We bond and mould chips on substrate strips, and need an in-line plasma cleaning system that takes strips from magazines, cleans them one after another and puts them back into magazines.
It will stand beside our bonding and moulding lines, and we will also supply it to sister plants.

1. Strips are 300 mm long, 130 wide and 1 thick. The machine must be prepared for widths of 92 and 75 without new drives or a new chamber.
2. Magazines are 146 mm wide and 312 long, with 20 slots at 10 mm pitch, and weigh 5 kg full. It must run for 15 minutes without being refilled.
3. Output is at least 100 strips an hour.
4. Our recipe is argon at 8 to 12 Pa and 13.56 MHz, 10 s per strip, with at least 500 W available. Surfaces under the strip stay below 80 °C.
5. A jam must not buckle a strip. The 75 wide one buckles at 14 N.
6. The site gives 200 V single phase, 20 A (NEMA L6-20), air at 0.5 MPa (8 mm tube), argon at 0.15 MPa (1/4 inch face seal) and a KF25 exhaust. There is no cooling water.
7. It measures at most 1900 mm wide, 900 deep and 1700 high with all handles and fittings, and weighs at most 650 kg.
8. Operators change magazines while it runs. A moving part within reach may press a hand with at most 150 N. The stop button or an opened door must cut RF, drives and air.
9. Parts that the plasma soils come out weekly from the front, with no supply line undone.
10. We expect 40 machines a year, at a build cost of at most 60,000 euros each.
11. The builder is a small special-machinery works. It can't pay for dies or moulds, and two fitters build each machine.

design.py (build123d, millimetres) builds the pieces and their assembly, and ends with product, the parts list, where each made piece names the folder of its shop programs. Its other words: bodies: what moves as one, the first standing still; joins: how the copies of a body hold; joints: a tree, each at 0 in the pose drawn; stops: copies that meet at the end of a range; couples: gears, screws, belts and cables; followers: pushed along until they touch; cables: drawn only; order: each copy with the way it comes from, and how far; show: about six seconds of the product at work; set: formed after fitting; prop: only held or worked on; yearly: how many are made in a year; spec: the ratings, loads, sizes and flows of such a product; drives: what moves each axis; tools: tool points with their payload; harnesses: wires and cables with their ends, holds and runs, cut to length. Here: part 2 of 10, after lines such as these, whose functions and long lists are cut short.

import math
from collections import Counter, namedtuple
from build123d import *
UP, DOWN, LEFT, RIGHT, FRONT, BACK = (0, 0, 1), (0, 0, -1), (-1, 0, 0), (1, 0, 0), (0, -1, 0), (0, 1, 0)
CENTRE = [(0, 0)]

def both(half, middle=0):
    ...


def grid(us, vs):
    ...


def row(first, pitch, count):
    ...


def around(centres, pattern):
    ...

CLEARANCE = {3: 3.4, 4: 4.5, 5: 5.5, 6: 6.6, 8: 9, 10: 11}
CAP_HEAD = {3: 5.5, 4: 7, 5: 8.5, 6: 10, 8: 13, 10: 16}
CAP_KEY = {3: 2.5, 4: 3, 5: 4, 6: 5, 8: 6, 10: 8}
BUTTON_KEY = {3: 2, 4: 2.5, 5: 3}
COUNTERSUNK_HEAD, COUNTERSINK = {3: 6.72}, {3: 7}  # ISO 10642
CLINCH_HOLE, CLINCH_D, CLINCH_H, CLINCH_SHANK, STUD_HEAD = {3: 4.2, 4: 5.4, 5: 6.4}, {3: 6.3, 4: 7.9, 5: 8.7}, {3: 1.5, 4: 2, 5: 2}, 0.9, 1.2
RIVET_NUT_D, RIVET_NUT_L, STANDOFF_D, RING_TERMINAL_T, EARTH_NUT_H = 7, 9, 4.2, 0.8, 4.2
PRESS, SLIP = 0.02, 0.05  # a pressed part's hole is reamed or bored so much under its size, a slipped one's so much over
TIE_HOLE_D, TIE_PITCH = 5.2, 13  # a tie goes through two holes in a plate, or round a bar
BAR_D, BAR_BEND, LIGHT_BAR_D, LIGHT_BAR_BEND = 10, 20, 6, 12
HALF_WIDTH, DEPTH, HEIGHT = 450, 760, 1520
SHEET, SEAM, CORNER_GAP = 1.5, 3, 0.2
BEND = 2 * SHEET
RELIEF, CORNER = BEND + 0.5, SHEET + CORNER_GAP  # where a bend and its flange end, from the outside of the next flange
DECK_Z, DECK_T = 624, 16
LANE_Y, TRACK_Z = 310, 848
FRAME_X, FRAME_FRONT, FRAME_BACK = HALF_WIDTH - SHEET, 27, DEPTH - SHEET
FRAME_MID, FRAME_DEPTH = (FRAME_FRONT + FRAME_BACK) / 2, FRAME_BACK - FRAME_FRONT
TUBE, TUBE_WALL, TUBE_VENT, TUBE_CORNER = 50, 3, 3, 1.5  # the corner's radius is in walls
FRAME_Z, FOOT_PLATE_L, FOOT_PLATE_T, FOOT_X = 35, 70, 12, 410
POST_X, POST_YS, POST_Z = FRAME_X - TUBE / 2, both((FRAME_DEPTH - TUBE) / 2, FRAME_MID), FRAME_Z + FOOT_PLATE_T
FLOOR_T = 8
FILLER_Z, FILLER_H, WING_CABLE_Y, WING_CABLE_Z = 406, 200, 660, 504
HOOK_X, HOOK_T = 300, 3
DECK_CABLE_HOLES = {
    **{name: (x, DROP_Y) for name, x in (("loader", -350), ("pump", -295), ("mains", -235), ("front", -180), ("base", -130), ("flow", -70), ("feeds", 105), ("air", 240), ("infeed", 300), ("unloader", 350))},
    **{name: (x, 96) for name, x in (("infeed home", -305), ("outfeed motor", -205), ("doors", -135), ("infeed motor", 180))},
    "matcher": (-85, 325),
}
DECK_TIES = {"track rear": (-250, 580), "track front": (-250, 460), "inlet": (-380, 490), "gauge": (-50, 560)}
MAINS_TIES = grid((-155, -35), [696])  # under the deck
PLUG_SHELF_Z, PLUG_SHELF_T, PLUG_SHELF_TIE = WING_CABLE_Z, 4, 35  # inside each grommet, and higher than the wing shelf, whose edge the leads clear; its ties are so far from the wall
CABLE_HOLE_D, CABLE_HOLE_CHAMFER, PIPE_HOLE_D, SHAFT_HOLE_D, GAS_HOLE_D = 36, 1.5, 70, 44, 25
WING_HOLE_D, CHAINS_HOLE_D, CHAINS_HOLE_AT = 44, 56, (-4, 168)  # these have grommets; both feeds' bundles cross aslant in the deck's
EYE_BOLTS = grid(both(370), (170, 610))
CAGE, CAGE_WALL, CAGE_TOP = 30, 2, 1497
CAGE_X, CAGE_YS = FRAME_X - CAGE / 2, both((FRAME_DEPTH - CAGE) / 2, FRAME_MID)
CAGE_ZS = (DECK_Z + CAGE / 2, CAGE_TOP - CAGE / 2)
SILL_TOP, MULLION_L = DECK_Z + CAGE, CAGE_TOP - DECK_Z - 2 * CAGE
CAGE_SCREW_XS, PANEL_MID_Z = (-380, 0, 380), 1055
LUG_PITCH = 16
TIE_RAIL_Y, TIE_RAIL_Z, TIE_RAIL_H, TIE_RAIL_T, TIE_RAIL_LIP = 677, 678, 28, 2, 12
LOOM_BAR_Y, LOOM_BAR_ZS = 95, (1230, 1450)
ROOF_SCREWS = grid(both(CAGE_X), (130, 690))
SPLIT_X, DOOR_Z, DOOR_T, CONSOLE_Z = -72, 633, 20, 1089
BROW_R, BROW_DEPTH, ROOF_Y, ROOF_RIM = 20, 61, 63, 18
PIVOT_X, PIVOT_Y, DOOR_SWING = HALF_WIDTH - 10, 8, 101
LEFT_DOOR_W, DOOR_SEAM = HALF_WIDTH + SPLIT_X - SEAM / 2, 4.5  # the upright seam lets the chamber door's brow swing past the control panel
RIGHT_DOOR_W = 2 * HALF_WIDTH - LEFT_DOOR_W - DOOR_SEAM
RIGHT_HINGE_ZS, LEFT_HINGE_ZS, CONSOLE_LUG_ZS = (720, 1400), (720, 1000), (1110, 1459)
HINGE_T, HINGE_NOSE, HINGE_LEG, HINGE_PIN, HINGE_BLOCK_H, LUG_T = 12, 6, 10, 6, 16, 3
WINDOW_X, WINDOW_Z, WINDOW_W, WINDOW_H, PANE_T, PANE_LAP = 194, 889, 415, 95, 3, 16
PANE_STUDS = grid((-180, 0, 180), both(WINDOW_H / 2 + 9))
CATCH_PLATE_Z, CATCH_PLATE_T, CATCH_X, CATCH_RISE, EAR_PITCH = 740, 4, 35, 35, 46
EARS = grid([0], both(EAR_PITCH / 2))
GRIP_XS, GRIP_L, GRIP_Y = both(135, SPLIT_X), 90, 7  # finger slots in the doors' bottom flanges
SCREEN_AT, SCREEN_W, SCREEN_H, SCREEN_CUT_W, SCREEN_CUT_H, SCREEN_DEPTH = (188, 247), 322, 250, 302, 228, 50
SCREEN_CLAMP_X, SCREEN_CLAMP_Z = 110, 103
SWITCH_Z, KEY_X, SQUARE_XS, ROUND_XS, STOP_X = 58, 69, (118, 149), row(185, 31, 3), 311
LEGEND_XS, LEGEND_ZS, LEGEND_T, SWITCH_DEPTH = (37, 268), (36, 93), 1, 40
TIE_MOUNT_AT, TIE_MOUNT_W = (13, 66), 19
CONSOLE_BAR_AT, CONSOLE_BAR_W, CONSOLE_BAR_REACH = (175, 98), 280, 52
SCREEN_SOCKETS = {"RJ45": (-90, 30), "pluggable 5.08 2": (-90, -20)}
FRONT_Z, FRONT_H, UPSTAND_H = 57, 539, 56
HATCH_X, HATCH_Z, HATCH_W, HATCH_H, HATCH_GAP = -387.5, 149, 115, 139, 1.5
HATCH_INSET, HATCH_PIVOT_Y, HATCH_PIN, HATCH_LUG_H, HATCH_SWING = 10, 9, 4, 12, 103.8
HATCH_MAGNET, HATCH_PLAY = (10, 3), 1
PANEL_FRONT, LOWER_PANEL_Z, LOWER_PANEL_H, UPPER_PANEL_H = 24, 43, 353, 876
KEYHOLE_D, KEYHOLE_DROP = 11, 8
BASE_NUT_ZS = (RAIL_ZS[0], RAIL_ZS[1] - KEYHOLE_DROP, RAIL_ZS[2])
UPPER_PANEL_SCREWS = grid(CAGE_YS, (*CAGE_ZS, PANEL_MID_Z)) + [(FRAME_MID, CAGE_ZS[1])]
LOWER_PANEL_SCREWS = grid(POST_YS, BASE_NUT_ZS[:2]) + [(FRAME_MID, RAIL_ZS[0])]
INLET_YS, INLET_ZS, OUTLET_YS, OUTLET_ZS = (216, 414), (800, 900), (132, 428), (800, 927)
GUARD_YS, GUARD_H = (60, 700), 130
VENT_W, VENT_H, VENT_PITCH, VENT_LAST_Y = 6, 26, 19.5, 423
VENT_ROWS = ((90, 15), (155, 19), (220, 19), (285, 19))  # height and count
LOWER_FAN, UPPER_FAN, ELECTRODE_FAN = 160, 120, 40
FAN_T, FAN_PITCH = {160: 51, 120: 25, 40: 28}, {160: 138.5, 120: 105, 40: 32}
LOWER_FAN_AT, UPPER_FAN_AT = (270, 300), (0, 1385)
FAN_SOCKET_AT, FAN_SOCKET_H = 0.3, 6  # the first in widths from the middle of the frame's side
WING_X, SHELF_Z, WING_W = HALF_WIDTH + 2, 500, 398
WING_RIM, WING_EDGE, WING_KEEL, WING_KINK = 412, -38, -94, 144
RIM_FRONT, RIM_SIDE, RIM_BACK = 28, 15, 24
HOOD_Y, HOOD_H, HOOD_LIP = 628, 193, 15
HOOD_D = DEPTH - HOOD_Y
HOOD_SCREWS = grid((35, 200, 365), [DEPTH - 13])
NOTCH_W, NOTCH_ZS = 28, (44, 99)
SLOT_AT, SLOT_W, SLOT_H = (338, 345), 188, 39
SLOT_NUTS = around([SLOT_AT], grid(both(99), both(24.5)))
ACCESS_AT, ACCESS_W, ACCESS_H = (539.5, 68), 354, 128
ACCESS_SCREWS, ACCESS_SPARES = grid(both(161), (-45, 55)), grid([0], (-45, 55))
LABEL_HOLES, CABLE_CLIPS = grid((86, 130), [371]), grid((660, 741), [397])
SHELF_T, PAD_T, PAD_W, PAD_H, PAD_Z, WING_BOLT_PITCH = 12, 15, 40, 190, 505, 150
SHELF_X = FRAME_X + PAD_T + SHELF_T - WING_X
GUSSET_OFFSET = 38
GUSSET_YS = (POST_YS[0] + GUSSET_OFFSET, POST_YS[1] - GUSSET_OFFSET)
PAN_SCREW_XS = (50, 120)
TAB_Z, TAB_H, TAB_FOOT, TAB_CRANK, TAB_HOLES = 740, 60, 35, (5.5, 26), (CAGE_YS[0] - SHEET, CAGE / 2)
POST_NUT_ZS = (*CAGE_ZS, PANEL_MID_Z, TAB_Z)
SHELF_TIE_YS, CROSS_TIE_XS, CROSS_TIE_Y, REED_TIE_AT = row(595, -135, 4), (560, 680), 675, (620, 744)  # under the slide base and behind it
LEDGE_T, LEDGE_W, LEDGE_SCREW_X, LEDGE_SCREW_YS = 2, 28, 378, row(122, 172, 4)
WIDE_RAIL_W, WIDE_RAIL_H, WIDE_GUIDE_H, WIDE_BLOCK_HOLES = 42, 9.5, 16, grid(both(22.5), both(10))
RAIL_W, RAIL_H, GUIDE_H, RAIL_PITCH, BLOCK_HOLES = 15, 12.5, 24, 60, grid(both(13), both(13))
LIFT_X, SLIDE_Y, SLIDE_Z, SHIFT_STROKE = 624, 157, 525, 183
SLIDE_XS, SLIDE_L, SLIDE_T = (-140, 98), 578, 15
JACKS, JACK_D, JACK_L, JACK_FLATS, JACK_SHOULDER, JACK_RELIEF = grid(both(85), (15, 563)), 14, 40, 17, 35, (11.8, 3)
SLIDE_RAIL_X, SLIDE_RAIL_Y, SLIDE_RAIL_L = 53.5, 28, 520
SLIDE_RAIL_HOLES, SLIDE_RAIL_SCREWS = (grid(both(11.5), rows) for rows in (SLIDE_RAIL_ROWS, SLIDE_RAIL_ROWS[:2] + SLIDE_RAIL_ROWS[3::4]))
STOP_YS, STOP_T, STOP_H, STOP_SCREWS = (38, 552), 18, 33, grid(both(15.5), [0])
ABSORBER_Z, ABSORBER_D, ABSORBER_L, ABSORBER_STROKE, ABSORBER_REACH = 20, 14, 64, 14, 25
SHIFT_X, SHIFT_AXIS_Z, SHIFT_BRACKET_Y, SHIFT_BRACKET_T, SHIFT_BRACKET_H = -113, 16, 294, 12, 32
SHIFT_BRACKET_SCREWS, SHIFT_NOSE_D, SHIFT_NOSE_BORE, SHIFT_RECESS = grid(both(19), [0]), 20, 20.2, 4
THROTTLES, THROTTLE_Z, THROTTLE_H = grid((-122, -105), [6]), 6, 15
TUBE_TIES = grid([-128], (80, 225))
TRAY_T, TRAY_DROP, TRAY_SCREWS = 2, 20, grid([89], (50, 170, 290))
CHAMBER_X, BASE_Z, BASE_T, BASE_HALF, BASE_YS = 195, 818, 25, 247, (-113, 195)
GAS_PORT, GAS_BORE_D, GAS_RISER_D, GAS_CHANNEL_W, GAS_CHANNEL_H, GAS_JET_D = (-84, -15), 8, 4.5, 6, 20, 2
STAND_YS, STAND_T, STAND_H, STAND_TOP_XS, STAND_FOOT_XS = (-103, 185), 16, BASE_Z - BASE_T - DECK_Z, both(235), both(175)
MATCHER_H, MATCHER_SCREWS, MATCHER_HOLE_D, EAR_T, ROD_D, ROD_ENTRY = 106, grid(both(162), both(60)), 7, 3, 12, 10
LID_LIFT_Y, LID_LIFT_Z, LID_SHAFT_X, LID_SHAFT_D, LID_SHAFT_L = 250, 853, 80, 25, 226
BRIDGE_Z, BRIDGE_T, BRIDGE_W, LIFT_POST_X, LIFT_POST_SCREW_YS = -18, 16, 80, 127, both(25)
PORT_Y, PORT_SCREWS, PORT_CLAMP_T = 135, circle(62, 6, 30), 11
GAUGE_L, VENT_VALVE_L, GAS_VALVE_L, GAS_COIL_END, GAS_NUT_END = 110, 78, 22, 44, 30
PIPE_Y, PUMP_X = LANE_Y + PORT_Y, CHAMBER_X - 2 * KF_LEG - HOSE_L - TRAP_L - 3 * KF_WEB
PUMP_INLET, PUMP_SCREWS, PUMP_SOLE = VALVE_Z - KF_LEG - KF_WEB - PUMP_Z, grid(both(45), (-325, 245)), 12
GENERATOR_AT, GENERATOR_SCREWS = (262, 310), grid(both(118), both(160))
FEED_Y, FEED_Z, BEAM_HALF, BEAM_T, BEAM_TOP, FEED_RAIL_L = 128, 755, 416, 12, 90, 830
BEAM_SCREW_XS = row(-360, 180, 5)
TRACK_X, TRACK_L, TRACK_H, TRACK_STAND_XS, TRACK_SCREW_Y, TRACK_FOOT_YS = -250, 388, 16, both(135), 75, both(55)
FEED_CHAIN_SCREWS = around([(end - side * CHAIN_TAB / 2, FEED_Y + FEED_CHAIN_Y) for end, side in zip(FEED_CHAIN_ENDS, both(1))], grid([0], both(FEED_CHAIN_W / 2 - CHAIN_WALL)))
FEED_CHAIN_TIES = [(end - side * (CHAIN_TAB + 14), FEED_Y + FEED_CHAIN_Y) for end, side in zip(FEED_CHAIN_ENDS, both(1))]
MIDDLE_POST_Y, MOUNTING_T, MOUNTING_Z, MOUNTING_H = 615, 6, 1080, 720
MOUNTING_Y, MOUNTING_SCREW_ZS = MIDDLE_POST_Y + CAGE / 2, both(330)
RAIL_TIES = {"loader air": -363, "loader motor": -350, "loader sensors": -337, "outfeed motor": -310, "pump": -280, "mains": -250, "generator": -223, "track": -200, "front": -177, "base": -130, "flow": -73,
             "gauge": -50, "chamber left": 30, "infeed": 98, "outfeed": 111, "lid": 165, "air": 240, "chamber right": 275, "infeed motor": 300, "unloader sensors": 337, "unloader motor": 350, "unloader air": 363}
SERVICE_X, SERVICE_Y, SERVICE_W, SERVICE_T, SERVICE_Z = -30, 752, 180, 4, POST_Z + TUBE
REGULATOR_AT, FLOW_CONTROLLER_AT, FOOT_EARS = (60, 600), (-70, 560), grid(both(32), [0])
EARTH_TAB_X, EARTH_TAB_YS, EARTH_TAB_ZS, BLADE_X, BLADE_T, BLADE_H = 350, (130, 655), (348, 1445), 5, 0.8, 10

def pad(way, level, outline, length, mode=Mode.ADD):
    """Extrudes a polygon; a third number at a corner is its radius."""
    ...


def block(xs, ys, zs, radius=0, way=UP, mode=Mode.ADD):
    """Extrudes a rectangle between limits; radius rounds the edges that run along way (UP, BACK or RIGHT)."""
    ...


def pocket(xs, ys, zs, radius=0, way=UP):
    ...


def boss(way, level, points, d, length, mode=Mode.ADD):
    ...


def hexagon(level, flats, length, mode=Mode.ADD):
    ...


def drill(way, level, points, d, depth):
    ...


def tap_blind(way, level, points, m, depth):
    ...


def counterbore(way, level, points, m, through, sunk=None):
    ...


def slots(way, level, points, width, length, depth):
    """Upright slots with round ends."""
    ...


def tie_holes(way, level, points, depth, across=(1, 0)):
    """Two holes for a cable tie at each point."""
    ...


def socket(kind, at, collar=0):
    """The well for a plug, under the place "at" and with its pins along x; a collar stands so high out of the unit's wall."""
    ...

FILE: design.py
def keyholes(way, level, points):
    """The panel hangs on M5 screws at the points, and lifts off over their heads."""
    slots(way, level, around(points, [(0, -KEYHOLE_DROP / 2)]), CLEARANCE[5], CLEARANCE[5] + KEYHOLE_DROP, SHEET)
    drill(way, level, around(points, [(0, -KEYHOLE_DROP)]), KEYHOLE_D, SHEET)


def turned(outline, at=Location(), mode=Mode.ADD, arc=360):
    """Revolves (radius, z) points about the z axis of "at"."""
    with BuildSketch(Plane(at * Plane.XZ.location)) as sketch:
        Polygon(*outline, align=None)
    revolve(sketch.sketch.faces(), Axis(at.position, at.z_axis.direction), arc, mode=mode)


def folded(way, span, path, t=SHEET):
    """Sheet bent along a path, its thickness to the left. The inside radius is t, or a corner's third number."""
    points = [Vector(*corner[:2]) for corner in path]
    runs = [(b - a).normalized() for a, b in zip(points, points[1:])]
    near, far = [], []
    for corner, point, before, after in zip(path, points, [runs[0], *runs], [*runs, runs[-1]]):
        shift = Vector(0, 0, 1).cross(before + after) * (t / (1 + before.dot(after)))
        turn, inside = before.cross(after).Z, corner[2] if len(corner) > 2 else t
        radii = (inside + t, inside) if turn > 1e-6 else (inside, inside + t) if turn < -1e-6 else (0, 0)
        near.append((point.X, point.Y, radii[0]))
        far.append((point.X + shift.X, point.Y + shift.Y, radii[1]))
    pad(way, span[0], near + far[::-1], span[1] - span[0])


def facing(way, at=(0, 0, 0)):
    """A place whose z axis points along way."""
    return Pos(*at) * {UP: Rot(), DOWN: Rot(X=180), FRONT: Rot(X=90), BACK: Rot(X=-90), RIGHT: Rot(Y=90), LEFT: Rot(Y=-90)}[way]


def seats(frames, way, level, points):
    """A place at each point in each frame, with its z axis along way."""
    spots = [(level, u, v) if way[0] else (u, level, v) if way[1] else (u, v, level) for u, v in points]
    return [frame * facing(way, spot) for frame in frames for spot in spots]


def copies(piece, places, *inner):
    """The piece at each place, or at each inner place within each."""
    return [place * within * piece for place in places for within in inner or [Location()]]


def mirrored(piece):
    with BuildPart() as part:
        add(piece)
        mirror(about=Plane.YZ, mode=Mode.REPLACE)
    return part.part


# Standard parts


def shank(m, length):
    lead = min(0.12 * m, 0.6)
    return [(0, -length), (m / 2 - lead, -length), (m / 2, lead - length), (m / 2, 0)]


def make_cap_screw(m, length):
    r = CAP_HEAD[m] / 2
    with BuildPart() as part:
        turned([*shank(m, length), (r, 0), (r, 0.9 * m), (0.9 * r, m), (0, m)])
        hexagon(0.45 * m, CAP_KEY[m], m, Mode.SUBTRACT)
    return part.part


def make_button_screw(m, length):
    r, h = 0.95 * m, 0.55 * m
    with BuildPart() as part:
        with BuildSketch(Plane.XZ):
            with BuildLine():
                Polyline((0.4 * r, h), (0, h), *shank(m, length), (r, 0), (r, 0.15 * h))
                ThreePointArc((r, 0.15 * h), (0.9 * r, 0.4 * h), (0.4 * r, h))
            make_face()
        revolve(axis=Axis.Z)
        hexagon(0.4 * h, BUTTON_KEY[m], h, Mode.SUBTRACT)
    return part.part


def make_countersunk_screw(m, length):
    r = COUNTERSUNK_HEAD[m] / 2
    with BuildPart() as part:
        turned([*shank(m, length)[:-1], (m / 2, m / 2 - r), (r, 0), (0, 0)])
        hexagon(-m / 2, BUTTON_KEY[m], m / 2, Mode.SUBTRACT)
    return part.part


def make_nut(m, flats, height):
    with BuildPart() as part:
        turned([(m / 2, 0), (flats / 2 - 0.05, 0), (0.6 * flats, 0.13 * height), (0.6 * flats, 0.87 * height), (flats / 2 - 0.05, height), (m / 2, height)])
        hexagon(0, flats, height, Mode.INTERSECT)
    return part.part


def make_dowel(d, length):
    with BuildPart() as part:
        boss(UP, 0, CENTRE, d, length)
        chamfer(part.edges().filter_by(GeomType.CIRCLE), min(0.1 * d, 0.6))
    return part.part


def make_ring(outside, bore, height):
    with BuildPart() as part:
        boss(UP, 0, CENTRE, outside, height)
        if bore:
            drill(UP, 0, CENTRE, bore, height)
    return part.part


def make_clinch_nut(m):
    neck, rim = CLINCH_HOLE[m] / 2, CLINCH_D[m] / 2
    with BuildPart() as part:
        turned([(m / 2, -CLINCH_SHANK), (neck, -CLINCH_SHANK), (neck, 0), (rim, 0), (rim, CLINCH_H[m]), (m / 2, CLINCH_H[m])])
    return part.part


def make_weld_stud():
    with BuildPart() as part:
        turned([(0, 0), (5, 0), (5, STUD_HEAD), (2, STUD_HEAD), (2, STUD_HEAD + 8), (0, STUD_HEAD + 8)])
    return part.part


def make_earth_tab():
    """Two blades for 6.3 receptacles."""
    x = BLADE_X + BLADE_T / 2
    with BuildPart() as part:
        folded(BACK, both(3.15), [(-x, BLADE_H), (-x, 0), (x, 0), (x, BLADE_H)], BLADE_T)
    return part.part


def make_rivet_nut(wall):
    """M5 with a flush head, as set in a tube's wall."""
    r = RIVET_NUT_D / 2
    with BuildPart() as part:
        turned([(2.5, 0), (r, 0), (r, wall), (r + 1, wall), (r + 1, wall + 1.2), (r, wall + 1.2), (r, RIVET_NUT_L), (2.5, RIVET_NUT_L)])
    return part.part


def make_o_ring(bore, cord):
    with BuildPart() as part:
        Torus((bore + cord) / 2, cord / 2)
    return part.part


# Frame


def square_tube(side, wall, span, way):
    """With a vent at half its length, for the welding."""
    for half, radius, mode in ((side / 2, TUBE_CORNER * wall, Mode.ADD), (side / 2 - wall, (TUBE_CORNER - 1) * wall, Mode.SUBTRACT)):
        block(*[span if along else both(half) for along in way], radius, way, mode)
    if way == UP:
        drill(BACK, -side / 2, [(0, sum(span) / 2)], TUBE_VENT, wall)
    else:
        drill(UP, -side / 2, CENTRE, TUBE_VENT, wall)


def make_base_post():
    with BuildPart() as part:
        square_tube(TUBE, TUBE_WALL, (0, DECK_Z - DECK_T - POST_Z), UP)
        for way in (LEFT, FRONT):
            drill(way, TUBE / 2, [(0, z - POST_Z) for z in BASE_NUT_ZS], RIVET_NUT_D, TUBE_WALL)
    return part.part


def make_base_cross_rail():
    with BuildPart() as part:
        square_tube(TUBE, TUBE_WALL, both(FRAME_X - TUBE), RIGHT)
    return part.part


def make_base_side_rail():
    with BuildPart() as part:
        square_tube(TUBE, TUBE_WALL, both(FRAME_DEPTH / 2 - TUBE), BACK)
        drill(LEFT, TUBE / 2, CENTRE, RIVET_NUT_D, TUBE_WALL)
    return part.part


def make_foot_plate():
    with BuildPart() as part:
        block((FRAME_X - FOOT_X - FOOT_PLATE_L, FRAME_X - FOOT_X), both(TUBE / 2), (0, FOOT_PLATE_T), 2)
        drill(UP, 0, CENTRE, 16, FOOT_PLATE_T)
    return part.part


def make_levelling_foot():
    with BuildPart() as part:
        turned([(0, 0), (20, 0), (20, 6), (11, 11), (8, 11), (8, 79), (7, 80), (0, 80)])
        hexagon(11, 17, 7)
    return part.part


def make_floor_plate():
    with BuildPart() as part:
        block(both(FRAME_X - 10), both(FRAME_DEPTH / 2 - TUBE), (-FLOOR_T, 0))
        drill(DOWN, 0, around([(PUMP_X, PIPE_Y - FRAME_MID)], PUMP_SCREWS), 8, FLOOR_T)
        drill(DOWN, 0, around([(0, -FRAME_MID)], around([GENERATOR_AT], GENERATOR_SCREWS) + around([REGULATOR_AT, FLOW_CONTROLLER_AT], FOOT_EARS)), 5, FLOOR_T)
    return part.part


def make_deck():
    chamber, lift = [(CHAMBER_X, LANE_Y - FRAME_MID)], [(CHAMBER_X, LANE_Y + LID_LIFT_Y - FRAME_MID)]
    with BuildPart() as part:
        block(both(FRAME_X), both(FRAME_DEPTH / 2), (-DECK_T, 0), 3)
        drill(DOWN, 0, around(chamber, grid(STAND_FOOT_XS, STAND_YS)), CLEARANCE[8], DECK_T)
        drill(DOWN, 0, around(chamber, [(0, PORT_Y)]), PIPE_HOLE_D, DECK_T)
        drill(DOWN, 0, around(chamber, [(-BASE_HALF - GAS_VALVE_L / 2, GAS_PORT[0])]), GAS_HOLE_D, DECK_T)
        drill(DOWN, 0, around(lift, grid(both(LIFT_POST_X), LIFT_POST_SCREW_YS)), CLEARANCE[8], DECK_T)
        drill(DOWN, 0, around(lift, grid(both(LID_SHAFT_X), [0])), SHAFT_HOLE_D, DECK_T)
        drill(DOWN, 0, grid(BEAM_SCREW_XS, [FEED_Y - BEAM_T / 2 - FRAME_MID]), CLEARANCE[6], DECK_T)
        drill(DOWN, 0, around([(TRACK_X, LANE_Y - FRAME_MID)], grid(TRACK_STAND_XS, TRACK_FOOT_YS)), CLEARANCE[6], DECK_T)
        drill(DOWN, 0, around([(0, -FRAME_MID)], EYE_BOLTS), 12, DECK_T)
        drill(DOWN, 0, around([(0, -FRAME_MID)], FEED_CHAIN_SCREWS), 4, DECK_T)
        drill(DOWN, 0, around([(0, -FRAME_MID)], [CHAINS_HOLE_AT]), CHAINS_HOLE_D, DECK_T)
        drill(DOWN, 0, around([(0, -FRAME_MID)], DECK_CABLE_HOLES.values()), CABLE_HOLE_D, DECK_T)
        chamfer(part.edges(Select.LAST).filter_by(GeomType.CIRCLE), CABLE_HOLE_CHAMFER)
        tie_holes(DOWN, 0, around([(0, -FRAME_MID)], DECK_TIES.values()), DECK_T)
        tie_holes(DOWN, 0, around([(0, -FRAME_MID)], FEED_CHAIN_TIES + MAINS_TIES), DECK_T, (0, 1))
    return part.part


def make_side_filler():
    with BuildPart() as part:
        block((0, SHEET), both(FRAME_DEPTH / 2 - TUBE - SEAM), (0, FILLER_H))
        drill(RIGHT, 0, [(WING_CABLE_Y - FRAME_MID, WING_CABLE_Z - FILLER_Z)], WING_HOLE_D, SHEET)
    return part.part


def make_wing_pad():
    with BuildPart() as part:
        block((0, PAD_T), both(PAD_W / 2), both(PAD_H / 2))
        drill(RIGHT, 0, grid([0], both(WING_BOLT_PITCH / 2)), 10, PAD_T)
    return part.part


def make_panel_hook():
    with BuildPart() as part:
        pad(RIGHT, -HOOK_T / 2, [(0, -6), (0, 0), (-11, 0), (-11, 9, 2), (-17, 9, 2), (-17, -6, 2)], HOOK_T)
    return part.part


def lug_holes(heights, foot):
    return grid(both(LUG_PITCH / 2), [z - foot for z in heights])


def make_rear_post():
    with BuildPart() as part:
        square_tube(CAGE, CAGE_WALL, (0, CAGE_TOP - DECK_Z), UP)
        drill(LEFT, CAGE / 2, [(0, z - DECK_Z) for z in POST_NUT_ZS], RIVET_NUT_D, CAGE_WALL)
    return part.part


def make_front_post():
    with BuildPart() as part:
        add(make_rear_post())
        drill(RIGHT, -CAGE / 2, lug_holes({*RIGHT_HINGE_ZS, *LEFT_HINGE_ZS, *CONSOLE_LUG_ZS}, DECK_Z), RIVET_NUT_D, CAGE_WALL)
    return part.part


def make_cage_cross_rail():
    with BuildPart() as part:
        square_tube(CAGE, CAGE_WALL, both(FRAME_X - CAGE), RIGHT)
        drill(BACK, -CAGE / 2, grid(CAGE_SCREW_XS, [0]), RIVET_NUT_D, CAGE_WALL)
    return part.part


def make_cage_side_rail():
    with BuildPart() as part:
        square_tube(CAGE, CAGE_WALL, both(FRAME_DEPTH / 2 - CAGE), BACK)
        drill(LEFT, CAGE / 2, CENTRE, RIVET_NUT_D, CAGE_WALL)
    return part.part


def make_mullion():
    with BuildPart() as part:
        square_tube(CAGE, CAGE_WALL, (0, MULLION_L), UP)
        drill(RIGHT, -CAGE / 2, lug_holes(CONSOLE_LUG_ZS, SILL_TOP), RIVET_NUT_D, CAGE_WALL)
    return part.part


def make_catch_plate():
    with BuildPart() as part:
        block(both(CATCH_X + 15), (-CATCH_PLATE_T, 0), both(2 * CATCH_RISE), 4, BACK)
        drill(FRONT, 0, around(grid(both(CATCH_X), both(CATCH_RISE)), EARS), 4, CATCH_PLATE_T)
    return part.part


def make_roof_spacer():
    height = HEIGHT - SHEET - CAGE_TOP
    with BuildPart() as part:
        boss(UP, 0, CENTRE, 16, height)
        tap_blind(DOWN, height, CENTRE, 5, 11)
    return part.part


# Bars for the cable ties, welded in


def make_deck_bar():
    with BuildPart() as part:
        boss(BACK, TUBE - FRAME_DEPTH / 2, CENTRE, BAR_D, FRAME_DEPTH - 2 * TUBE)
    return part.part


def make_base_bar():
    with BuildPart() as part:
        boss(RIGHT, TUBE - FRAME_X, CENTRE, BAR_D, 2 * (FRAME_X - TUBE))
    return part.part


def bent_bar(d, radius, corners):
    """A rod bent in the plane z = 0."""
    with BuildLine() as path:
        FilletPolyline(*corners, radius=radius)
    with BuildPart() as part:
        with BuildSketch(Plane(path.line @ 0, z_dir=path.line % 0)):
            Circle(d / 2)
        sweep(path=path.line)
    return part.part


def bow(width, reach):
    """The corners of a bar that stands on two legs."""
    return [(-width / 2, 0), (-width / 2, reach), (width / 2, reach), (width / 2, 0)]


CONSOLE_BAR = (LIGHT_BAR_D, LIGHT_BAR_BEND, bow(CONSOLE_BAR_W, CONSOLE_BAR_REACH))
LOOM_BAR = (BAR_D, BAR_BEND, [(FRAME_FRONT + CAGE, 0), (LOOM_BAR_Y, 0), *grid((LOOM_BAR_Y, MIDDLE_POST_Y - CAGE / 2), [LOOM_BAR_ZS[1] - LOOM_BAR_ZS[0]])])


def make_tie_rail():
    """Takes the pull of every cable and tube that leaves the switchgear. Both its edges are folded away from them."""
    reach, half = TIE_RAIL_Y - MOUNTING_Y, TIE_RAIL_H / 2
    with BuildPart() as part:
        folded(UP, both(half - 3 * TIE_RAIL_T), bow(2 * CAGE_X, reach), TIE_RAIL_T)
        folded(RIGHT, both(CAGE_X - CAGE), [(reach + TIE_RAIL_LIP, half), (reach, half), (reach, -half), (reach + TIE_RAIL_LIP, -half)], TIE_RAIL_T)
        tie_holes(BACK, reach, grid(RAIL_TIES.values(), [0]), TIE_RAIL_T)
    return part.part


def make_plug_shelf():
    """Stands on two feet astride the grommet; an elevator's two plug pairs and its air tubes are tied to it."""
    with BuildPart() as part:
        block(both(35), (0, PLUG_SHELF_TIE + 15), (-PLUG_SHELF_T, 0), 2)
        block(both(25), (-5, 12), (-PLUG_SHELF_T, 0), 4, mode=Mode.SUBTRACT)
        tie_holes(DOWN, 0, grid(row(-TIE_PITCH, TIE_PITCH, 3), [PLUG_SHELF_TIE]), PLUG_SHELF_T)
    return part.part


def make_console_bar():
    return bent_bar(*CONSOLE_BAR)


def make_loom_bar():
    return bent_bar(*LOOM_BAR)


# Cabinet skin


def side_flanges(xs, zs):
    """A face with a flange at each side; past the ends of their bends the flanges close the corners."""
    folded(UP, (zs[0] + RELIEF, zs[1] - RELIEF), [(xs[0], DOOR_T), (xs[0], 0), (xs[1], 0), (xs[1], DOOR_T)])
    for x in (xs[0], xs[1] - SHEET):
        block((x, x + SHEET), (BEND, DOOR_T), zs)


def end_flange(xs, z, depth=DOOR_T):
    """The flat of a top or bottom flange, out to the side flanges."""
    block((xs[0] + CORNER, xs[1] - CORNER), (BEND, depth), (z, z + SHEET))

def tray(xs, ys, height):
    """A floor on z = 0 with four flanges and closed corners; it is open below if height is negative."""
    rising = 1 if height > 0 else -1
    folded(BACK, (ys[0] + RELIEF, ys[1] - RELIEF), [(xs[0], height), (xs[0], 0), (xs[1], 0), (xs[1], height)][::rising])
    folded(RIGHT, (xs[0] + RELIEF, xs[1] - RELIEF), [(ys[0], height), (ys[0], 0), (ys[1], 0), (ys[1], height)][::rising])
    for x, y in ((xs[0], ys[0]), (xs[1] - SHEET, ys[1] - SHEET)):
        block((x, x + SHEET), ys, (rising * BEND, height))
        block((xs[0] + CORNER, xs[1] - CORNER), (y, y + SHEET), (rising * BEND, height))


def brow_tray(xs, height):
    """A tray whose face curves over the top; the side flanges follow the curve, corner to corner."""
    spring = height - BROW_R - 4
    folded(RIGHT, (xs[0] + RELIEF, xs[1] - RELIEF), [(0, spring), (0, 0), (DOOR_T, 0)])
    end_flange(xs, 0)
    folded(RIGHT, (xs[0] + CORNER, xs[1] - CORNER), [(BROW_DEPTH, height), (0, height, BROW_R - SHEET), (0, spring)])
    side_flanges(xs, (0, spring + SHEET))
    for x in (xs[0], xs[1] - SHEET):
        pad(RIGHT, x, [(CORNER, spring), (DOOR_T, spring), (DOOR_T, height - ROOF_RIM, 2), (BROW_DEPTH, height - ROOF_RIM), (BROW_DEPTH, height - CORNER), (CORNER, height - CORNER, BROW_R - CORNER)], SHEET)


def finger_slot(x):
    """Lets the fingers in behind a door's face, from the step under it."""
    pocket(both(GRIP_L / 2, x), (GRIP_Y, 2 * DOOR_T), (0, SHEET), 6)


def make_chamber_door():
    with BuildPart() as part:
        brow_tray((-RIGHT_DOOR_W, 0), HEIGHT - DOOR_Z)
        pocket(both(WINDOW_W / 2, WINDOW_X - HALF_WIDTH), (0, SHEET), both(WINDOW_H / 2, WINDOW_Z - DOOR_Z), 5, BACK)
        finger_slot(GRIP_XS[1] - HALF_WIDTH)
    return part.part


def make_feed_door():
    xs, height = (0, LEFT_DOOR_W), CONSOLE_Z - SEAM - DOOR_Z
    with BuildPart() as part:
        folded(RIGHT, (RELIEF, LEFT_DOOR_W - RELIEF), [(DOOR_T, height), (0, height), (0, 0), (DOOR_T, 0)])
        side_flanges(xs, (0, height))
        end_flange(xs, 0)
        end_flange(xs, height - SHEET)
        finger_slot(GRIP_XS[0] + HALF_WIDTH)
    return part.part


def switch_holes(level, depth):
    drill(BACK, level, [(KEY_X, SWITCH_Z)], 22.3, depth)
    drill(BACK, level, grid((*SQUARE_XS, *ROUND_XS), [SWITCH_Z]), 16.2, depth)


def make_control_panel():
    with BuildPart() as part:
        brow_tray((0, LEFT_DOOR_W), HEIGHT - CONSOLE_Z)
        pocket(both(SCREEN_CUT_W / 2, SCREEN_AT[0]), (0, SHEET), both(SCREEN_CUT_H / 2, SCREEN_AT[1]), 1, BACK)
        switch_holes(0, SHEET)
        drill(BACK, 0, [(STOP_X, SWITCH_Z)], 22.3, SHEET)
    return part.part


def make_switch_plate():
    with BuildPart() as part:
        block(LEGEND_XS, (-LEGEND_T, 0), LEGEND_ZS, 4, BACK)
        switch_holes(-LEGEND_T, LEGEND_T)
    return part.part


def make_panel_lug():
    with BuildPart() as part:
        block((0, LUG_T), (SHEET - CAGE_YS[0], CAGE / 2), both(7))
        drill(RIGHT, 0, lug_holes([0], 0), CLEARANCE[5], LUG_T)
    return part.part


def make_window():
    with BuildPart() as part:
        block(both(WINDOW_W / 2 + PANE_LAP / 2), (0, PANE_T), both(WINDOW_H / 2 + PANE_LAP), 4, BACK)
        drill(BACK, 0, PANE_STUDS, 5, PANE_T)
    return part.part


def make_hinge_arm():
    """Reaches from the post's inner face to the pivot; the open door's flange stops on its back edge."""
    post, reach = FRAME_X - CAGE - PIVOT_X, CAGE_YS[0] - PIVOT_Y
    with BuildPart() as part:
        pad(UP, -HINGE_T / 2, [(0, -HINGE_NOSE), (0, HINGE_NOSE), (post, HINGE_NOSE, 4), (post, reach + 15), (post - HINGE_LEG, reach + 15), (post - HINGE_LEG, -HINGE_NOSE, 4)], HINGE_T)
        boss(UP, -HINGE_T / 2, CENTRE, 2 * HINGE_NOSE, HINGE_T)
        drill(UP, -HINGE_T / 2, CENTRE, HINGE_PIN + 0.2, HINGE_T)
        drill(LEFT, post, grid(both(LUG_PITCH / 2, reach), [0]), CLEARANCE[5], HINGE_LEG)
    return part.part


def make_hinge_block():
    with BuildPart() as part:
        block((-25, 6.5), (SHEET - PIVOT_Y, 6), both(HINGE_BLOCK_H / 2))
        drill(UP, -HINGE_BLOCK_H / 2, CENTRE, HINGE_PIN - PRESS, HINGE_BLOCK_H)
    return part.part


def make_eared_case(depth):
    """Case of the magnet catch, the door switch and its actuator."""
    with BuildPart() as part:
        block(both(8), both(30), (0, EAR_T), 3)
        block(both(8), both(16), (0, depth), 1)
        drill(UP, 0, EARS, CLEARANCE[4], EAR_T)
    return part.part


def make_front_panel():
    step = FRAME_FRONT - SHEET
    with BuildPart() as part:
        folded(RIGHT, both(HALF_WIDTH - RELIEF), [(step, FRONT_H + UPSTAND_H), (step, FRONT_H), (0, FRONT_H), (0, 0), (PANEL_FRONT, 0)])
        side_flanges(both(HALF_WIDTH), (0, FRONT_H))
        end_flange(both(HALF_WIDTH), 0, PANEL_FRONT)
        end_flange(both(HALF_WIDTH), FRONT_H - SHEET)
        pocket((HATCH_X - HATCH_GAP, HATCH_X + HATCH_W + HATCH_GAP), (0, SHEET), both(HATCH_H / 2 + HATCH_GAP, HATCH_Z + HATCH_H / 2 - FRONT_Z), 1, BACK)
        drill(BACK, step, grid(CAGE_SCREW_XS, [CAGE_ZS[0] - FRONT_Z]), 6.5, SHEET)
        for x in both(HOOK_X):
            pocket(both(4, x), both(3.3, FRAME_FRONT - 14), (0, SHEET))
    return part.part


def make_hatch():
    with BuildPart() as part:
        folded(RIGHT, (0, HATCH_W - 6), [(15, HATCH_H), (0, HATCH_H), (0, 0), (15, 0)])
        block((0, HATCH_W), (0, SHEET), (RELIEF, HATCH_H - RELIEF))
        block((HATCH_W - 4.5, HATCH_W), (0, SHEET), (0, HATCH_H))
        drill(BACK, 0, [(HATCH_W - 3, HATCH_H / 2)], 16, SHEET)
        drill(UP, 0, [(HATCH_INSET, HATCH_PIVOT_Y)], HATCH_PIN + 0.3, HATCH_H)
    return part.part


def make_hatch_lug():
    with BuildPart() as part:
        block(both(10), (SHEET - HATCH_PIVOT_Y, 7.5), (0, HATCH_LUG_H))
        drill(UP, 0, CENTRE, HATCH_PIN - PRESS, HATCH_LUG_H)
    return part.part


def make_hatch_stop():
    with BuildPart() as part:
        block((-9, 27), (0, 6), both(10))
        drill(BACK, 0, CENTRE, HATCH_MAGNET[0] + 0.1, HATCH_MAGNET[1])
    return part.part


def upper_side_panel(ys, zs):
    with BuildPart() as part:
        block((0, SHEET), (PANEL_FRONT, DEPTH), (0, UPPER_PANEL_H), 2, RIGHT)
        pocket((0, SHEET), ys, [z - DECK_Z for z in zs], 12, RIGHT)
        keyholes(RIGHT, 0, around([(0, -DECK_Z)], UPPER_PANEL_SCREWS))
        drill(RIGHT, 0, grid(CAGE_YS, [TAB_Z - DECK_Z]), 6.5, SHEET)
    return part.part


def make_inlet_panel():
    return upper_side_panel(INLET_YS, INLET_ZS)


def make_outlet_panel():
    return upper_side_panel(OUTLET_YS, OUTLET_ZS)


def make_strip_guard():
    with BuildPart() as part:
        block((-SHEET, 0), (0, GUARD_YS[1] - GUARD_YS[0]), (0, GUARD_H), 3, RIGHT)
    return part.part


def make_lower_side_panel():
    with BuildPart() as part:
        block((0, SHEET), (PANEL_FRONT, DEPTH), (0, LOWER_PANEL_H), 2, RIGHT)
        slots(RIGHT, 0, [(y, z - LOWER_PANEL_Z) for z, count in VENT_ROWS for y in row(VENT_LAST_Y, -VENT_PITCH, count)], VENT_W, VENT_H, SHEET)
        keyholes(RIGHT, 0, around([(0, -LOWER_PANEL_Z)], LOWER_PANEL_SCREWS))
    return part.part


def fan_holes(size):
    return grid(both(FAN_PITCH[size] / 2), both(FAN_PITCH[size] / 2))


def fan_grille(size, x, z):
    columns, rows = size // 10 - 3, size // 50
    slots(BACK, 0, grid(row(x - 5 * (columns - 1), 10, columns), row(z - 24 * (rows - 1), 48, rows)), VENT_W, 44, SHEET)
    drill(BACK, 0, around([(x, z)], fan_holes(size)), CLEARANCE[4], SHEET)


def make_upper_rear_panel():
    with BuildPart() as part:
        block(both(FRAME_X - 0.5), (0, SHEET), (0, UPPER_PANEL_H - KEYHOLE_DROP), 2, BACK)
        keyholes(BACK, 0, grid(CAGE_SCREW_XS, [z - DECK_Z for z in CAGE_ZS]))
        fan_grille(UPPER_FAN, UPPER_FAN_AT[0], UPPER_FAN_AT[1] - DECK_Z)
        slots(BACK, 0, grid(row(-10 * VENT_PITCH, VENT_PITCH, 21), [70]), VENT_W, VENT_H, SHEET)
    return part.part


def make_lower_rear_panel():
    with BuildPart() as part:
        block(both(FRAME_X - 0.5), (0, SHEET), (0, DECK_Z - SEAM - LOWER_PANEL_Z), 2, BACK)
        drill(BACK, 0, grid(both(POST_X), [z - LOWER_PANEL_Z for z in BASE_NUT_ZS]), 6.5, SHEET)
        pocket(both(SERVICE_W / 2 - 10, SERVICE_X), (0, SHEET), (90, 480), 8, BACK)
        fan_grille(LOWER_FAN, LOWER_FAN_AT[0], LOWER_FAN_AT[1] - LOWER_PANEL_Z)
    return part.part


def make_fan(size, hole):
    half, t = size / 2, FAN_T[size]
    with BuildPart() as part:
        block(both(half), both(half), (0, t), size / 20)
        drill(UP, 0, CENTRE, size - 4, t)
        block(both(half), both(size / 40), (0, 3))
        block(both(size / 40), both(half), (0, 3))
        boss(UP, 0, CENTRE, 0.4 * size, t - 2)
        with Locations((0, 0, t / 2 + 1)):
            with PolarLocations(0.3 * size, 7):
                Box(0.26 * size, 0.2 * size, size / 80, rotation=(35, 0, 0))
        drill(UP, 0, fan_holes(size), hole, t)
    return part.part


def fan_socket(size, side):
    return facing(OUTWARD[side > 0], (side * (size / 2 + FAN_SOCKET_H), FAN_SOCKET_AT * size, FAN_T[size] / 2))


def make_panel_fan(size, side):
    fan = make_fan(size, 4)
    with BuildPart() as part:
        add(fan)
        socket("JST XA 2", fan_socket(size, side), FAN_SOCKET_H)
    return part.part


def make_roof():
    with BuildPart() as part:
        tray(both(HALF_WIDTH), (0, DEPTH - ROOF_Y), -ROOF_RIM)
        drill(DOWN, 0, around([(0, -ROOF_Y)], ROOF_SCREWS), 6.5, SHEET)
    return part.part


# Operator's controls: the panel's face is z = 0


def make_touch_panel():
    with BuildPart() as part:
        block(both(SCREEN_W / 2), both(SCREEN_H / 2), (0, 7), 6)
        chamfer(part.edges().group_by(Axis.Z)[-1], 2)
        pocket(both(126), both(95), (5, 7))
        drill(DOWN, 7, [(-82, -107)], 5, 1)
        block(both(SCREEN_CUT_W / 2 - 0.5), both(SCREEN_CUT_H / 2 - 0.5), (-SCREEN_DEPTH, 0), 2)
        drill(UP, -SCREEN_DEPTH, grid(both(SCREEN_CLAMP_X), both(SCREEN_CLAMP_Z)), 4, 10)
        for kind, at in SCREEN_SOCKETS.items():
            socket(kind, facing(DOWN, (*at, -SCREEN_DEPTH)))
    return part.part


def make_touch_screen():
    with BuildPart() as part:
        block(both(126), both(95), (5, 6))
    return part.part


def make_screen_clamp():
    edge = SCREEN_CUT_H / 2 + 4 - SCREEN_CLAMP_Z
    with BuildPart() as part:
        folded(RIGHT, both(10), [(-7, -2), (edge, -2), (edge, SCREEN_DEPTH - SHEET)], 2)
        drill(DOWN, 0, CENTRE, CLEARANCE[4], 2)
    return part.part


def make_switch_body(thread, bezel, square=False):
    with BuildPart() as part:
        boss(DOWN, 0, CENTRE, thread, 12)
        boss(DOWN, 0, CENTRE, thread - 2, SWITCH_DEPTH)
        if square:
            block(both(bezel / 2), both(bezel / 2), (0, 5), 1)
        else:
            turned([(0, 0), (bezel / 2, 0), (bezel / 2, 4), (bezel / 2 - 1, 5), (0, 5)])
        drill(DOWN, 5, CENTRE, 10, 20)
    return part.part


def make_button_cap(square=False):
    with BuildPart() as part:
        if square:
            block(both(7), both(7), (5, 8), 1.5)
        else:
            boss(UP, 5, CENTRE, 14, 3)
        fillet(part.edges().group_by(Axis.Z)[-1], 1)
        boss(DOWN, 5, CENTRE, 10, 15)
    return part.part


def make_key_barrel():
    with BuildPart() as part:
        turned([(0, -10), (5, -10), (5, 5), (7, 5), (7, 9), (6, 10), (0, 10)])
        pocket(both(0.8), both(4), (2, 10))
    return part.part


def make_stop_mushroom():
    with BuildPart() as part:
        turned([(0, -10), (5, -10), (5, 5), (11, 5), (11, 14), (20, 14), (20, 26), (0, 26)])
        fillet(part.edges().group_by(Axis.Z)[-1].filter_by(GeomType.CIRCLE), 7)
    return part.part


def make_stop_plate():
    with BuildPart() as part:
        block(both(26.5), [z - SWITCH_Z for z in LEGEND_ZS], (-LEGEND_T, 0), 4)
        drill(DOWN, 0, CENTRE, 22.3, LEGEND_T)
    return part.part


# Wings


def make_wing_shelf():
    with BuildPart() as part:
        block((SHELF_X, WING_W - 7), (POST_YS[0] - PAD_W / 2, POST_YS[1] + PAD_W / 2), both(SHELF_T / 2))
        drill(DOWN, SHELF_T / 2, around([(LIFT_X - WING_X, SLIDE_Y)], JACKS), 6, SHELF_T)
        drill(DOWN, SHELF_T / 2, grid([LEDGE_SCREW_X], LEDGE_SCREW_YS), 5, SHELF_T)
        pocket(both(70, LIFT_X - WING_X), (220, 660), both(SHELF_T / 2), 20)
        tie_holes(DOWN, SHELF_T / 2, grid(both(SHIFT_X, LIFT_X - WING_X), SHELF_TIE_YS), SHELF_T)
        tie_holes(DOWN, SHELF_T / 2, around([(-WING_X, 0)], [REED_TIE_AT, *grid(CROSS_TIE_XS, [CROSS_TIE_Y])]), SHELF_T, (0, 0.7))
    return part.part


def make_wing_flange():
    with BuildPart() as part:
        block(both(SHELF_T / 2), (-PAD_W / 2, GUSSET_OFFSET + SHELF_T), both(PAD_H / 2))
        drill(LEFT, SHELF_T / 2, grid([0], both(WING_BOLT_PITCH / 2)), CLEARANCE[10], SHELF_T)
    return part.part


def make_wing_gusset():
    sole, tip = WING_KEEL + SHEET, WING_W - 13
    with BuildPart() as part:
        pad(BACK, -SHELF_T / 2, [(SHELF_X, -SHELF_T), (SHELF_X, sole), (WING_KINK - 4, sole), (tip, WING_EDGE + 2), (tip, -SHELF_T)], SHELF_T)
        tap_blind(UP, sole, grid(PAN_SCREW_XS, [0]), 5, 11)
    return part.part


def make_right_wing_pan():
    edge = WING_W - 2.5
    rise = (WING_EDGE - WING_KEEL) * (edge - WING_KINK) / (WING_W - WING_KINK)
    with BuildPart() as part:
        folded(BACK, (BEND, DEPTH - BEND), [(0, 0), (WING_KINK, 0), (edge, rise)])
        drill(UP, 0, grid(PAN_SCREW_XS, GUSSET_YS), 6.5, SHEET)
    return part.part


def make_left_wing_pan():
    return mirrored(make_right_wing_pan())


def make_right_wing_cover():
    wall, below = WING_W - SHEET, WING_RIM - 10
    with BuildPart() as part:
        folded(UP, (WING_KEEL, WING_RIM - RELIEF), [(0, 0), (WING_W, 0), (WING_W, DEPTH), (0, DEPTH)])
        pad(BACK, 0, [(WING_KINK, WING_KEEL), (WING_W, WING_KEEL), (WING_W, WING_EDGE), (WING_W - BEND, WING_EDGE)], DEPTH, Mode.SUBTRACT)
        folded(RIGHT, (0, WING_W - RELIEF), [(RIM_FRONT, WING_RIM), (0, WING_RIM), (0, below)])
        folded(RIGHT, (0, WING_W - RELIEF), [(DEPTH, below), (DEPTH, WING_RIM), (DEPTH - RIM_BACK, WING_RIM)])
        folded(BACK, (RIM_FRONT + CORNER_GAP, DEPTH - RIM_BACK - CORNER_GAP), [(WING_W, below), (WING_W, WING_RIM), (WING_W - RIM_SIDE, WING_RIM)])
        for ys in ((RELIEF, RIM_FRONT - SHEET), (DEPTH - RIM_BACK + SHEET, DEPTH - RELIEF)):
            block((wall, WING_W), ys, (below, WING_RIM))
        pocket((0, NOTCH_W), (0, SHEET), NOTCH_ZS)
        pocket((wall, WING_W), both(SLOT_W / 2, SLOT_AT[0]), both(SLOT_H / 2, SLOT_AT[1]), 5, RIGHT)
        drill(RIGHT, wall, SLOT_NUTS, CLINCH_HOLE[3], SHEET)
        pocket((wall, WING_W), both(148, ACCESS_AT[0]), both(40, ACCESS_AT[1] + 5), 8, RIGHT)
        drill(RIGHT, wall, around([ACCESS_AT], ACCESS_SCREWS), CLINCH_HOLE[5], SHEET)
        drill(RIGHT, wall, around([ACCESS_AT], ACCESS_SPARES), 4, SHEET)
        drill(DOWN, WING_RIM, HOOD_SCREWS, CLINCH_HOLE[5], SHEET)
    return part.part


def make_left_wing_cover():
    with BuildPart() as part:
        add(make_right_wing_cover())
        drill(BACK, 0, LABEL_HOLES, 4.5, SHEET)
        mirror(about=Plane.YZ, mode=Mode.REPLACE)
    return part.part


def make_cover_ledge():
    with BuildPart() as part:
        folded(BACK, both(DEPTH / 2 - 40), [(0, -22), (0, LEDGE_T), (-LEDGE_W, LEDGE_T)], LEDGE_T)
        drill(UP, 0, [(LEDGE_SCREW_X + SHEET - WING_W, y - DEPTH / 2) for y in LEDGE_SCREW_YS], 6.5, LEDGE_T)
    return part.part


def make_cover_tab():
    """Ties the rear wall of the wing's cover to a post of the cage."""
    with BuildPart() as part:
        folded(UP, both(TAB_H / 2), [(0, TAB_HOLES[1] + 10), (0, 0), (TAB_FOOT, 0)], LEDGE_T)
        drill(RIGHT, 0, [(TAB_HOLES[1], 0)], 6.5, LEDGE_T)
    return part.part


def make_front_cover_tab():
    """Cranked round the swing of the door's corner; its end lies flat on the side panel, so that the table passes its screw."""
    out, run = TAB_CRANK
    with BuildPart() as part:
        folded(UP, both(TAB_H / 2), [(0, TAB_HOLES[0] + 10), (0, run), (out, 0), (TAB_FOOT, 0)], LEDGE_T)
        drill(RIGHT, 0, [(TAB_HOLES[0], 0)], 6.5, LEDGE_T)
    return part.part


def make_right_hood():
    lip = HOOD_D - RIM_BACK - BEND
    with BuildPart() as part:
        folded(RIGHT, (0, WING_W - SHEET), [(HOOD_D - RIM_BACK, 0), (HOOD_D, 0), (HOOD_D, HOOD_H), (RELIEF, HOOD_H)])
        folded(RIGHT, (0, WING_W - HOOD_LIP - CORNER_GAP), [(10, HOOD_H), (0, HOOD_H), (0, HOOD_H - HOOD_LIP)])
        folded(RIGHT, (0, WING_W - RIM_SIDE - 1), [(lip, SHEET - HOOD_LIP), (lip, 0), (HOOD_D - RIM_BACK / 2, 0)])
        drill(UP, 0, around([(0, -HOOD_Y)], HOOD_SCREWS), 6.5, SHEET)
    return part.part


def make_left_hood():
    return mirrored(make_right_hood())


def make_hood_end():
    """Welded in: between the two lips no punch could fold it."""
    with BuildPart() as part:
        folded(UP, both(HOOD_H / 2), [(-HOOD_LIP, 0), (0, 0), (0, HOOD_D / 2)])
        block((-SHEET, 0), (2 * BEND, HOOD_D), both(HOOD_H / 2), BEND, RIGHT)
    return part.part


def make_access_plate():
    with BuildPart() as part:
        block((0, SHEET), both(ACCESS_W / 2), both(ACCESS_H / 2), 2, RIGHT)
        keyholes(RIGHT, 0, ACCESS_SCREWS + ACCESS_SPARES)
    return part.part


def make_cable_clip():
    with BuildPart() as part:
        block((0, 2), both(13), both(7.5), 1.5, RIGHT)
        folded(BACK, both(4), [(8, -11), (8, 4), (1, 4)])
    return part.part


def make_tie_mount():
    """Four ribs carry a bridge under which a cable tie passes either way."""
    half = TIE_MOUNT_W / 2
    with BuildPart() as part:
        block(both(half), both(half), (0, 1.5), 1.5)
        for u, v in grid(both(1), both(1)):
            pad(UP, 1.5, [(2 * u, 3.5 * v), (3.5 * u, 2 * v), (half * u, (half - 1.5) * v), ((half - 1.5) * u, half * v)], 2)
        block(both(4), both(4), (3, 4.5), 1)
    return part.part


# Linear guides


def make_wide_rail():
    with BuildPart() as part:
        block(both(WIDE_RAIL_W / 2), (0, SLIDE_RAIL_L), (0, WIDE_RAIL_H))
        for x in both(WIDE_RAIL_W / 2):
            pocket(both(1.5, x), (0, SLIDE_RAIL_L), (5, 7.5))
        counterbore(DOWN, WIDE_RAIL_H, SLIDE_RAIL_HOLES, 4, WIDE_RAIL_H)
    return part.part


def make_wide_block():
    with BuildPart() as part:
        block(both(30), both(19), (3.5, WIDE_GUIDE_H))
        block(both(28), both(27.5), (3.5, WIDE_GUIDE_H - 0.5))
        pocket(both(WIDE_RAIL_W / 2 + 0.05), both(27.5), (0, WIDE_RAIL_H + 0.05))
        for x in both(WIDE_RAIL_W / 2):
            block(both(1.45, x), both(27.5), (5.05, 7.45))
        drill(DOWN, WIDE_GUIDE_H, WIDE_BLOCK_HOLES, 4, 5.5)
    return part.part


def rail_holes(length):
    count = round(length / RAIL_PITCH)
    return row(-RAIL_PITCH * (count - 1) / 2, RAIL_PITCH, count)


def make_profile_rail(length):
    with BuildPart() as part:
        block(both(RAIL_W / 2), both(length / 2), (0, RAIL_H))
        for x in both(RAIL_W / 2):
            pocket(both(2, x), both(length / 2), (5, 9))
        counterbore(DOWN, RAIL_H, grid([0], rail_holes(length)), 4, RAIL_H)
    return part.part


def make_profile_block():
    with BuildPart() as part:
        block(both(17), both(20), (4.5, GUIDE_H))
        block(both(16.5), both(28.5), (4.5, GUIDE_H - 1))
        pocket(both(RAIL_W / 2 + 0.05), both(28.5), (0, RAIL_H + 0.05))
        for x in both(RAIL_W / 2):
            block(both(1.95, x), both(28.5), (5.05, 8.95))
        drill(DOWN, GUIDE_H, BLOCK_HOLES, 4, 7.5)
        turned([(0, 0), (2.5, 0), (2.5, 2), (1.5, 2.5), (2, 4), (1.2, 5), (0, 5)], facing(BACK, (0, 28.5, GUIDE_H - 5)))  # grease nipple
    return part.part


# Magazine shift


def make_slide_base():
    with BuildPart() as part:
        block(SLIDE_XS, (0, SLIDE_L), (-SLIDE_T, 0), 2)
        drill(DOWN, 0, JACKS, JACK_D, SLIDE_T)
        drill(DOWN, 0, around(grid(both(SLIDE_RAIL_X), [SLIDE_RAIL_Y]), SLIDE_RAIL_SCREWS) + TRAY_SCREWS, 4, SLIDE_T)
        drill(DOWN, 0, around(grid([0], STOP_YS), STOP_SCREWS), 6, SLIDE_T)
        drill(DOWN, 0, around([(SHIFT_X, SHIFT_BRACKET_Y)], SHIFT_BRACKET_SCREWS), 5, SLIDE_T)
        drill(DOWN, 0, THROTTLES, 3, SLIDE_T)
        tie_holes(DOWN, 0, TUBE_TIES, SLIDE_T)
    return part.part


def make_jack_bush():
    """Levels the slide base. A screw through it clamps it to the shelf, and its lock nut preloads its thread in the base."""
    neck, end = JACK_RELIEF[0] / 2, JACK_SHOULDER - JACK_RELIEF[1]
    with BuildPart() as part:
        turned([(0, 0), (JACK_D / 2 - 1, 0), (JACK_D / 2, 1), (JACK_D / 2, end), (neck, end), (neck, JACK_SHOULDER), (0, JACK_SHOULDER)])
        hexagon(JACK_SHOULDER, JACK_FLATS, JACK_L - JACK_SHOULDER)
        drill(UP, 0, CENTRE, 7, JACK_L)
    return part.part


def make_stop_block():
    with BuildPart() as part:
        block(both(23), both(STOP_T / 2), (0, STOP_H), 1)
        drill(BACK, -STOP_T / 2, [(0, ABSORBER_Z)], ABSORBER_D, STOP_T)
        counterbore(DOWN, STOP_H, STOP_SCREWS, 6, STOP_H)
    return part.part
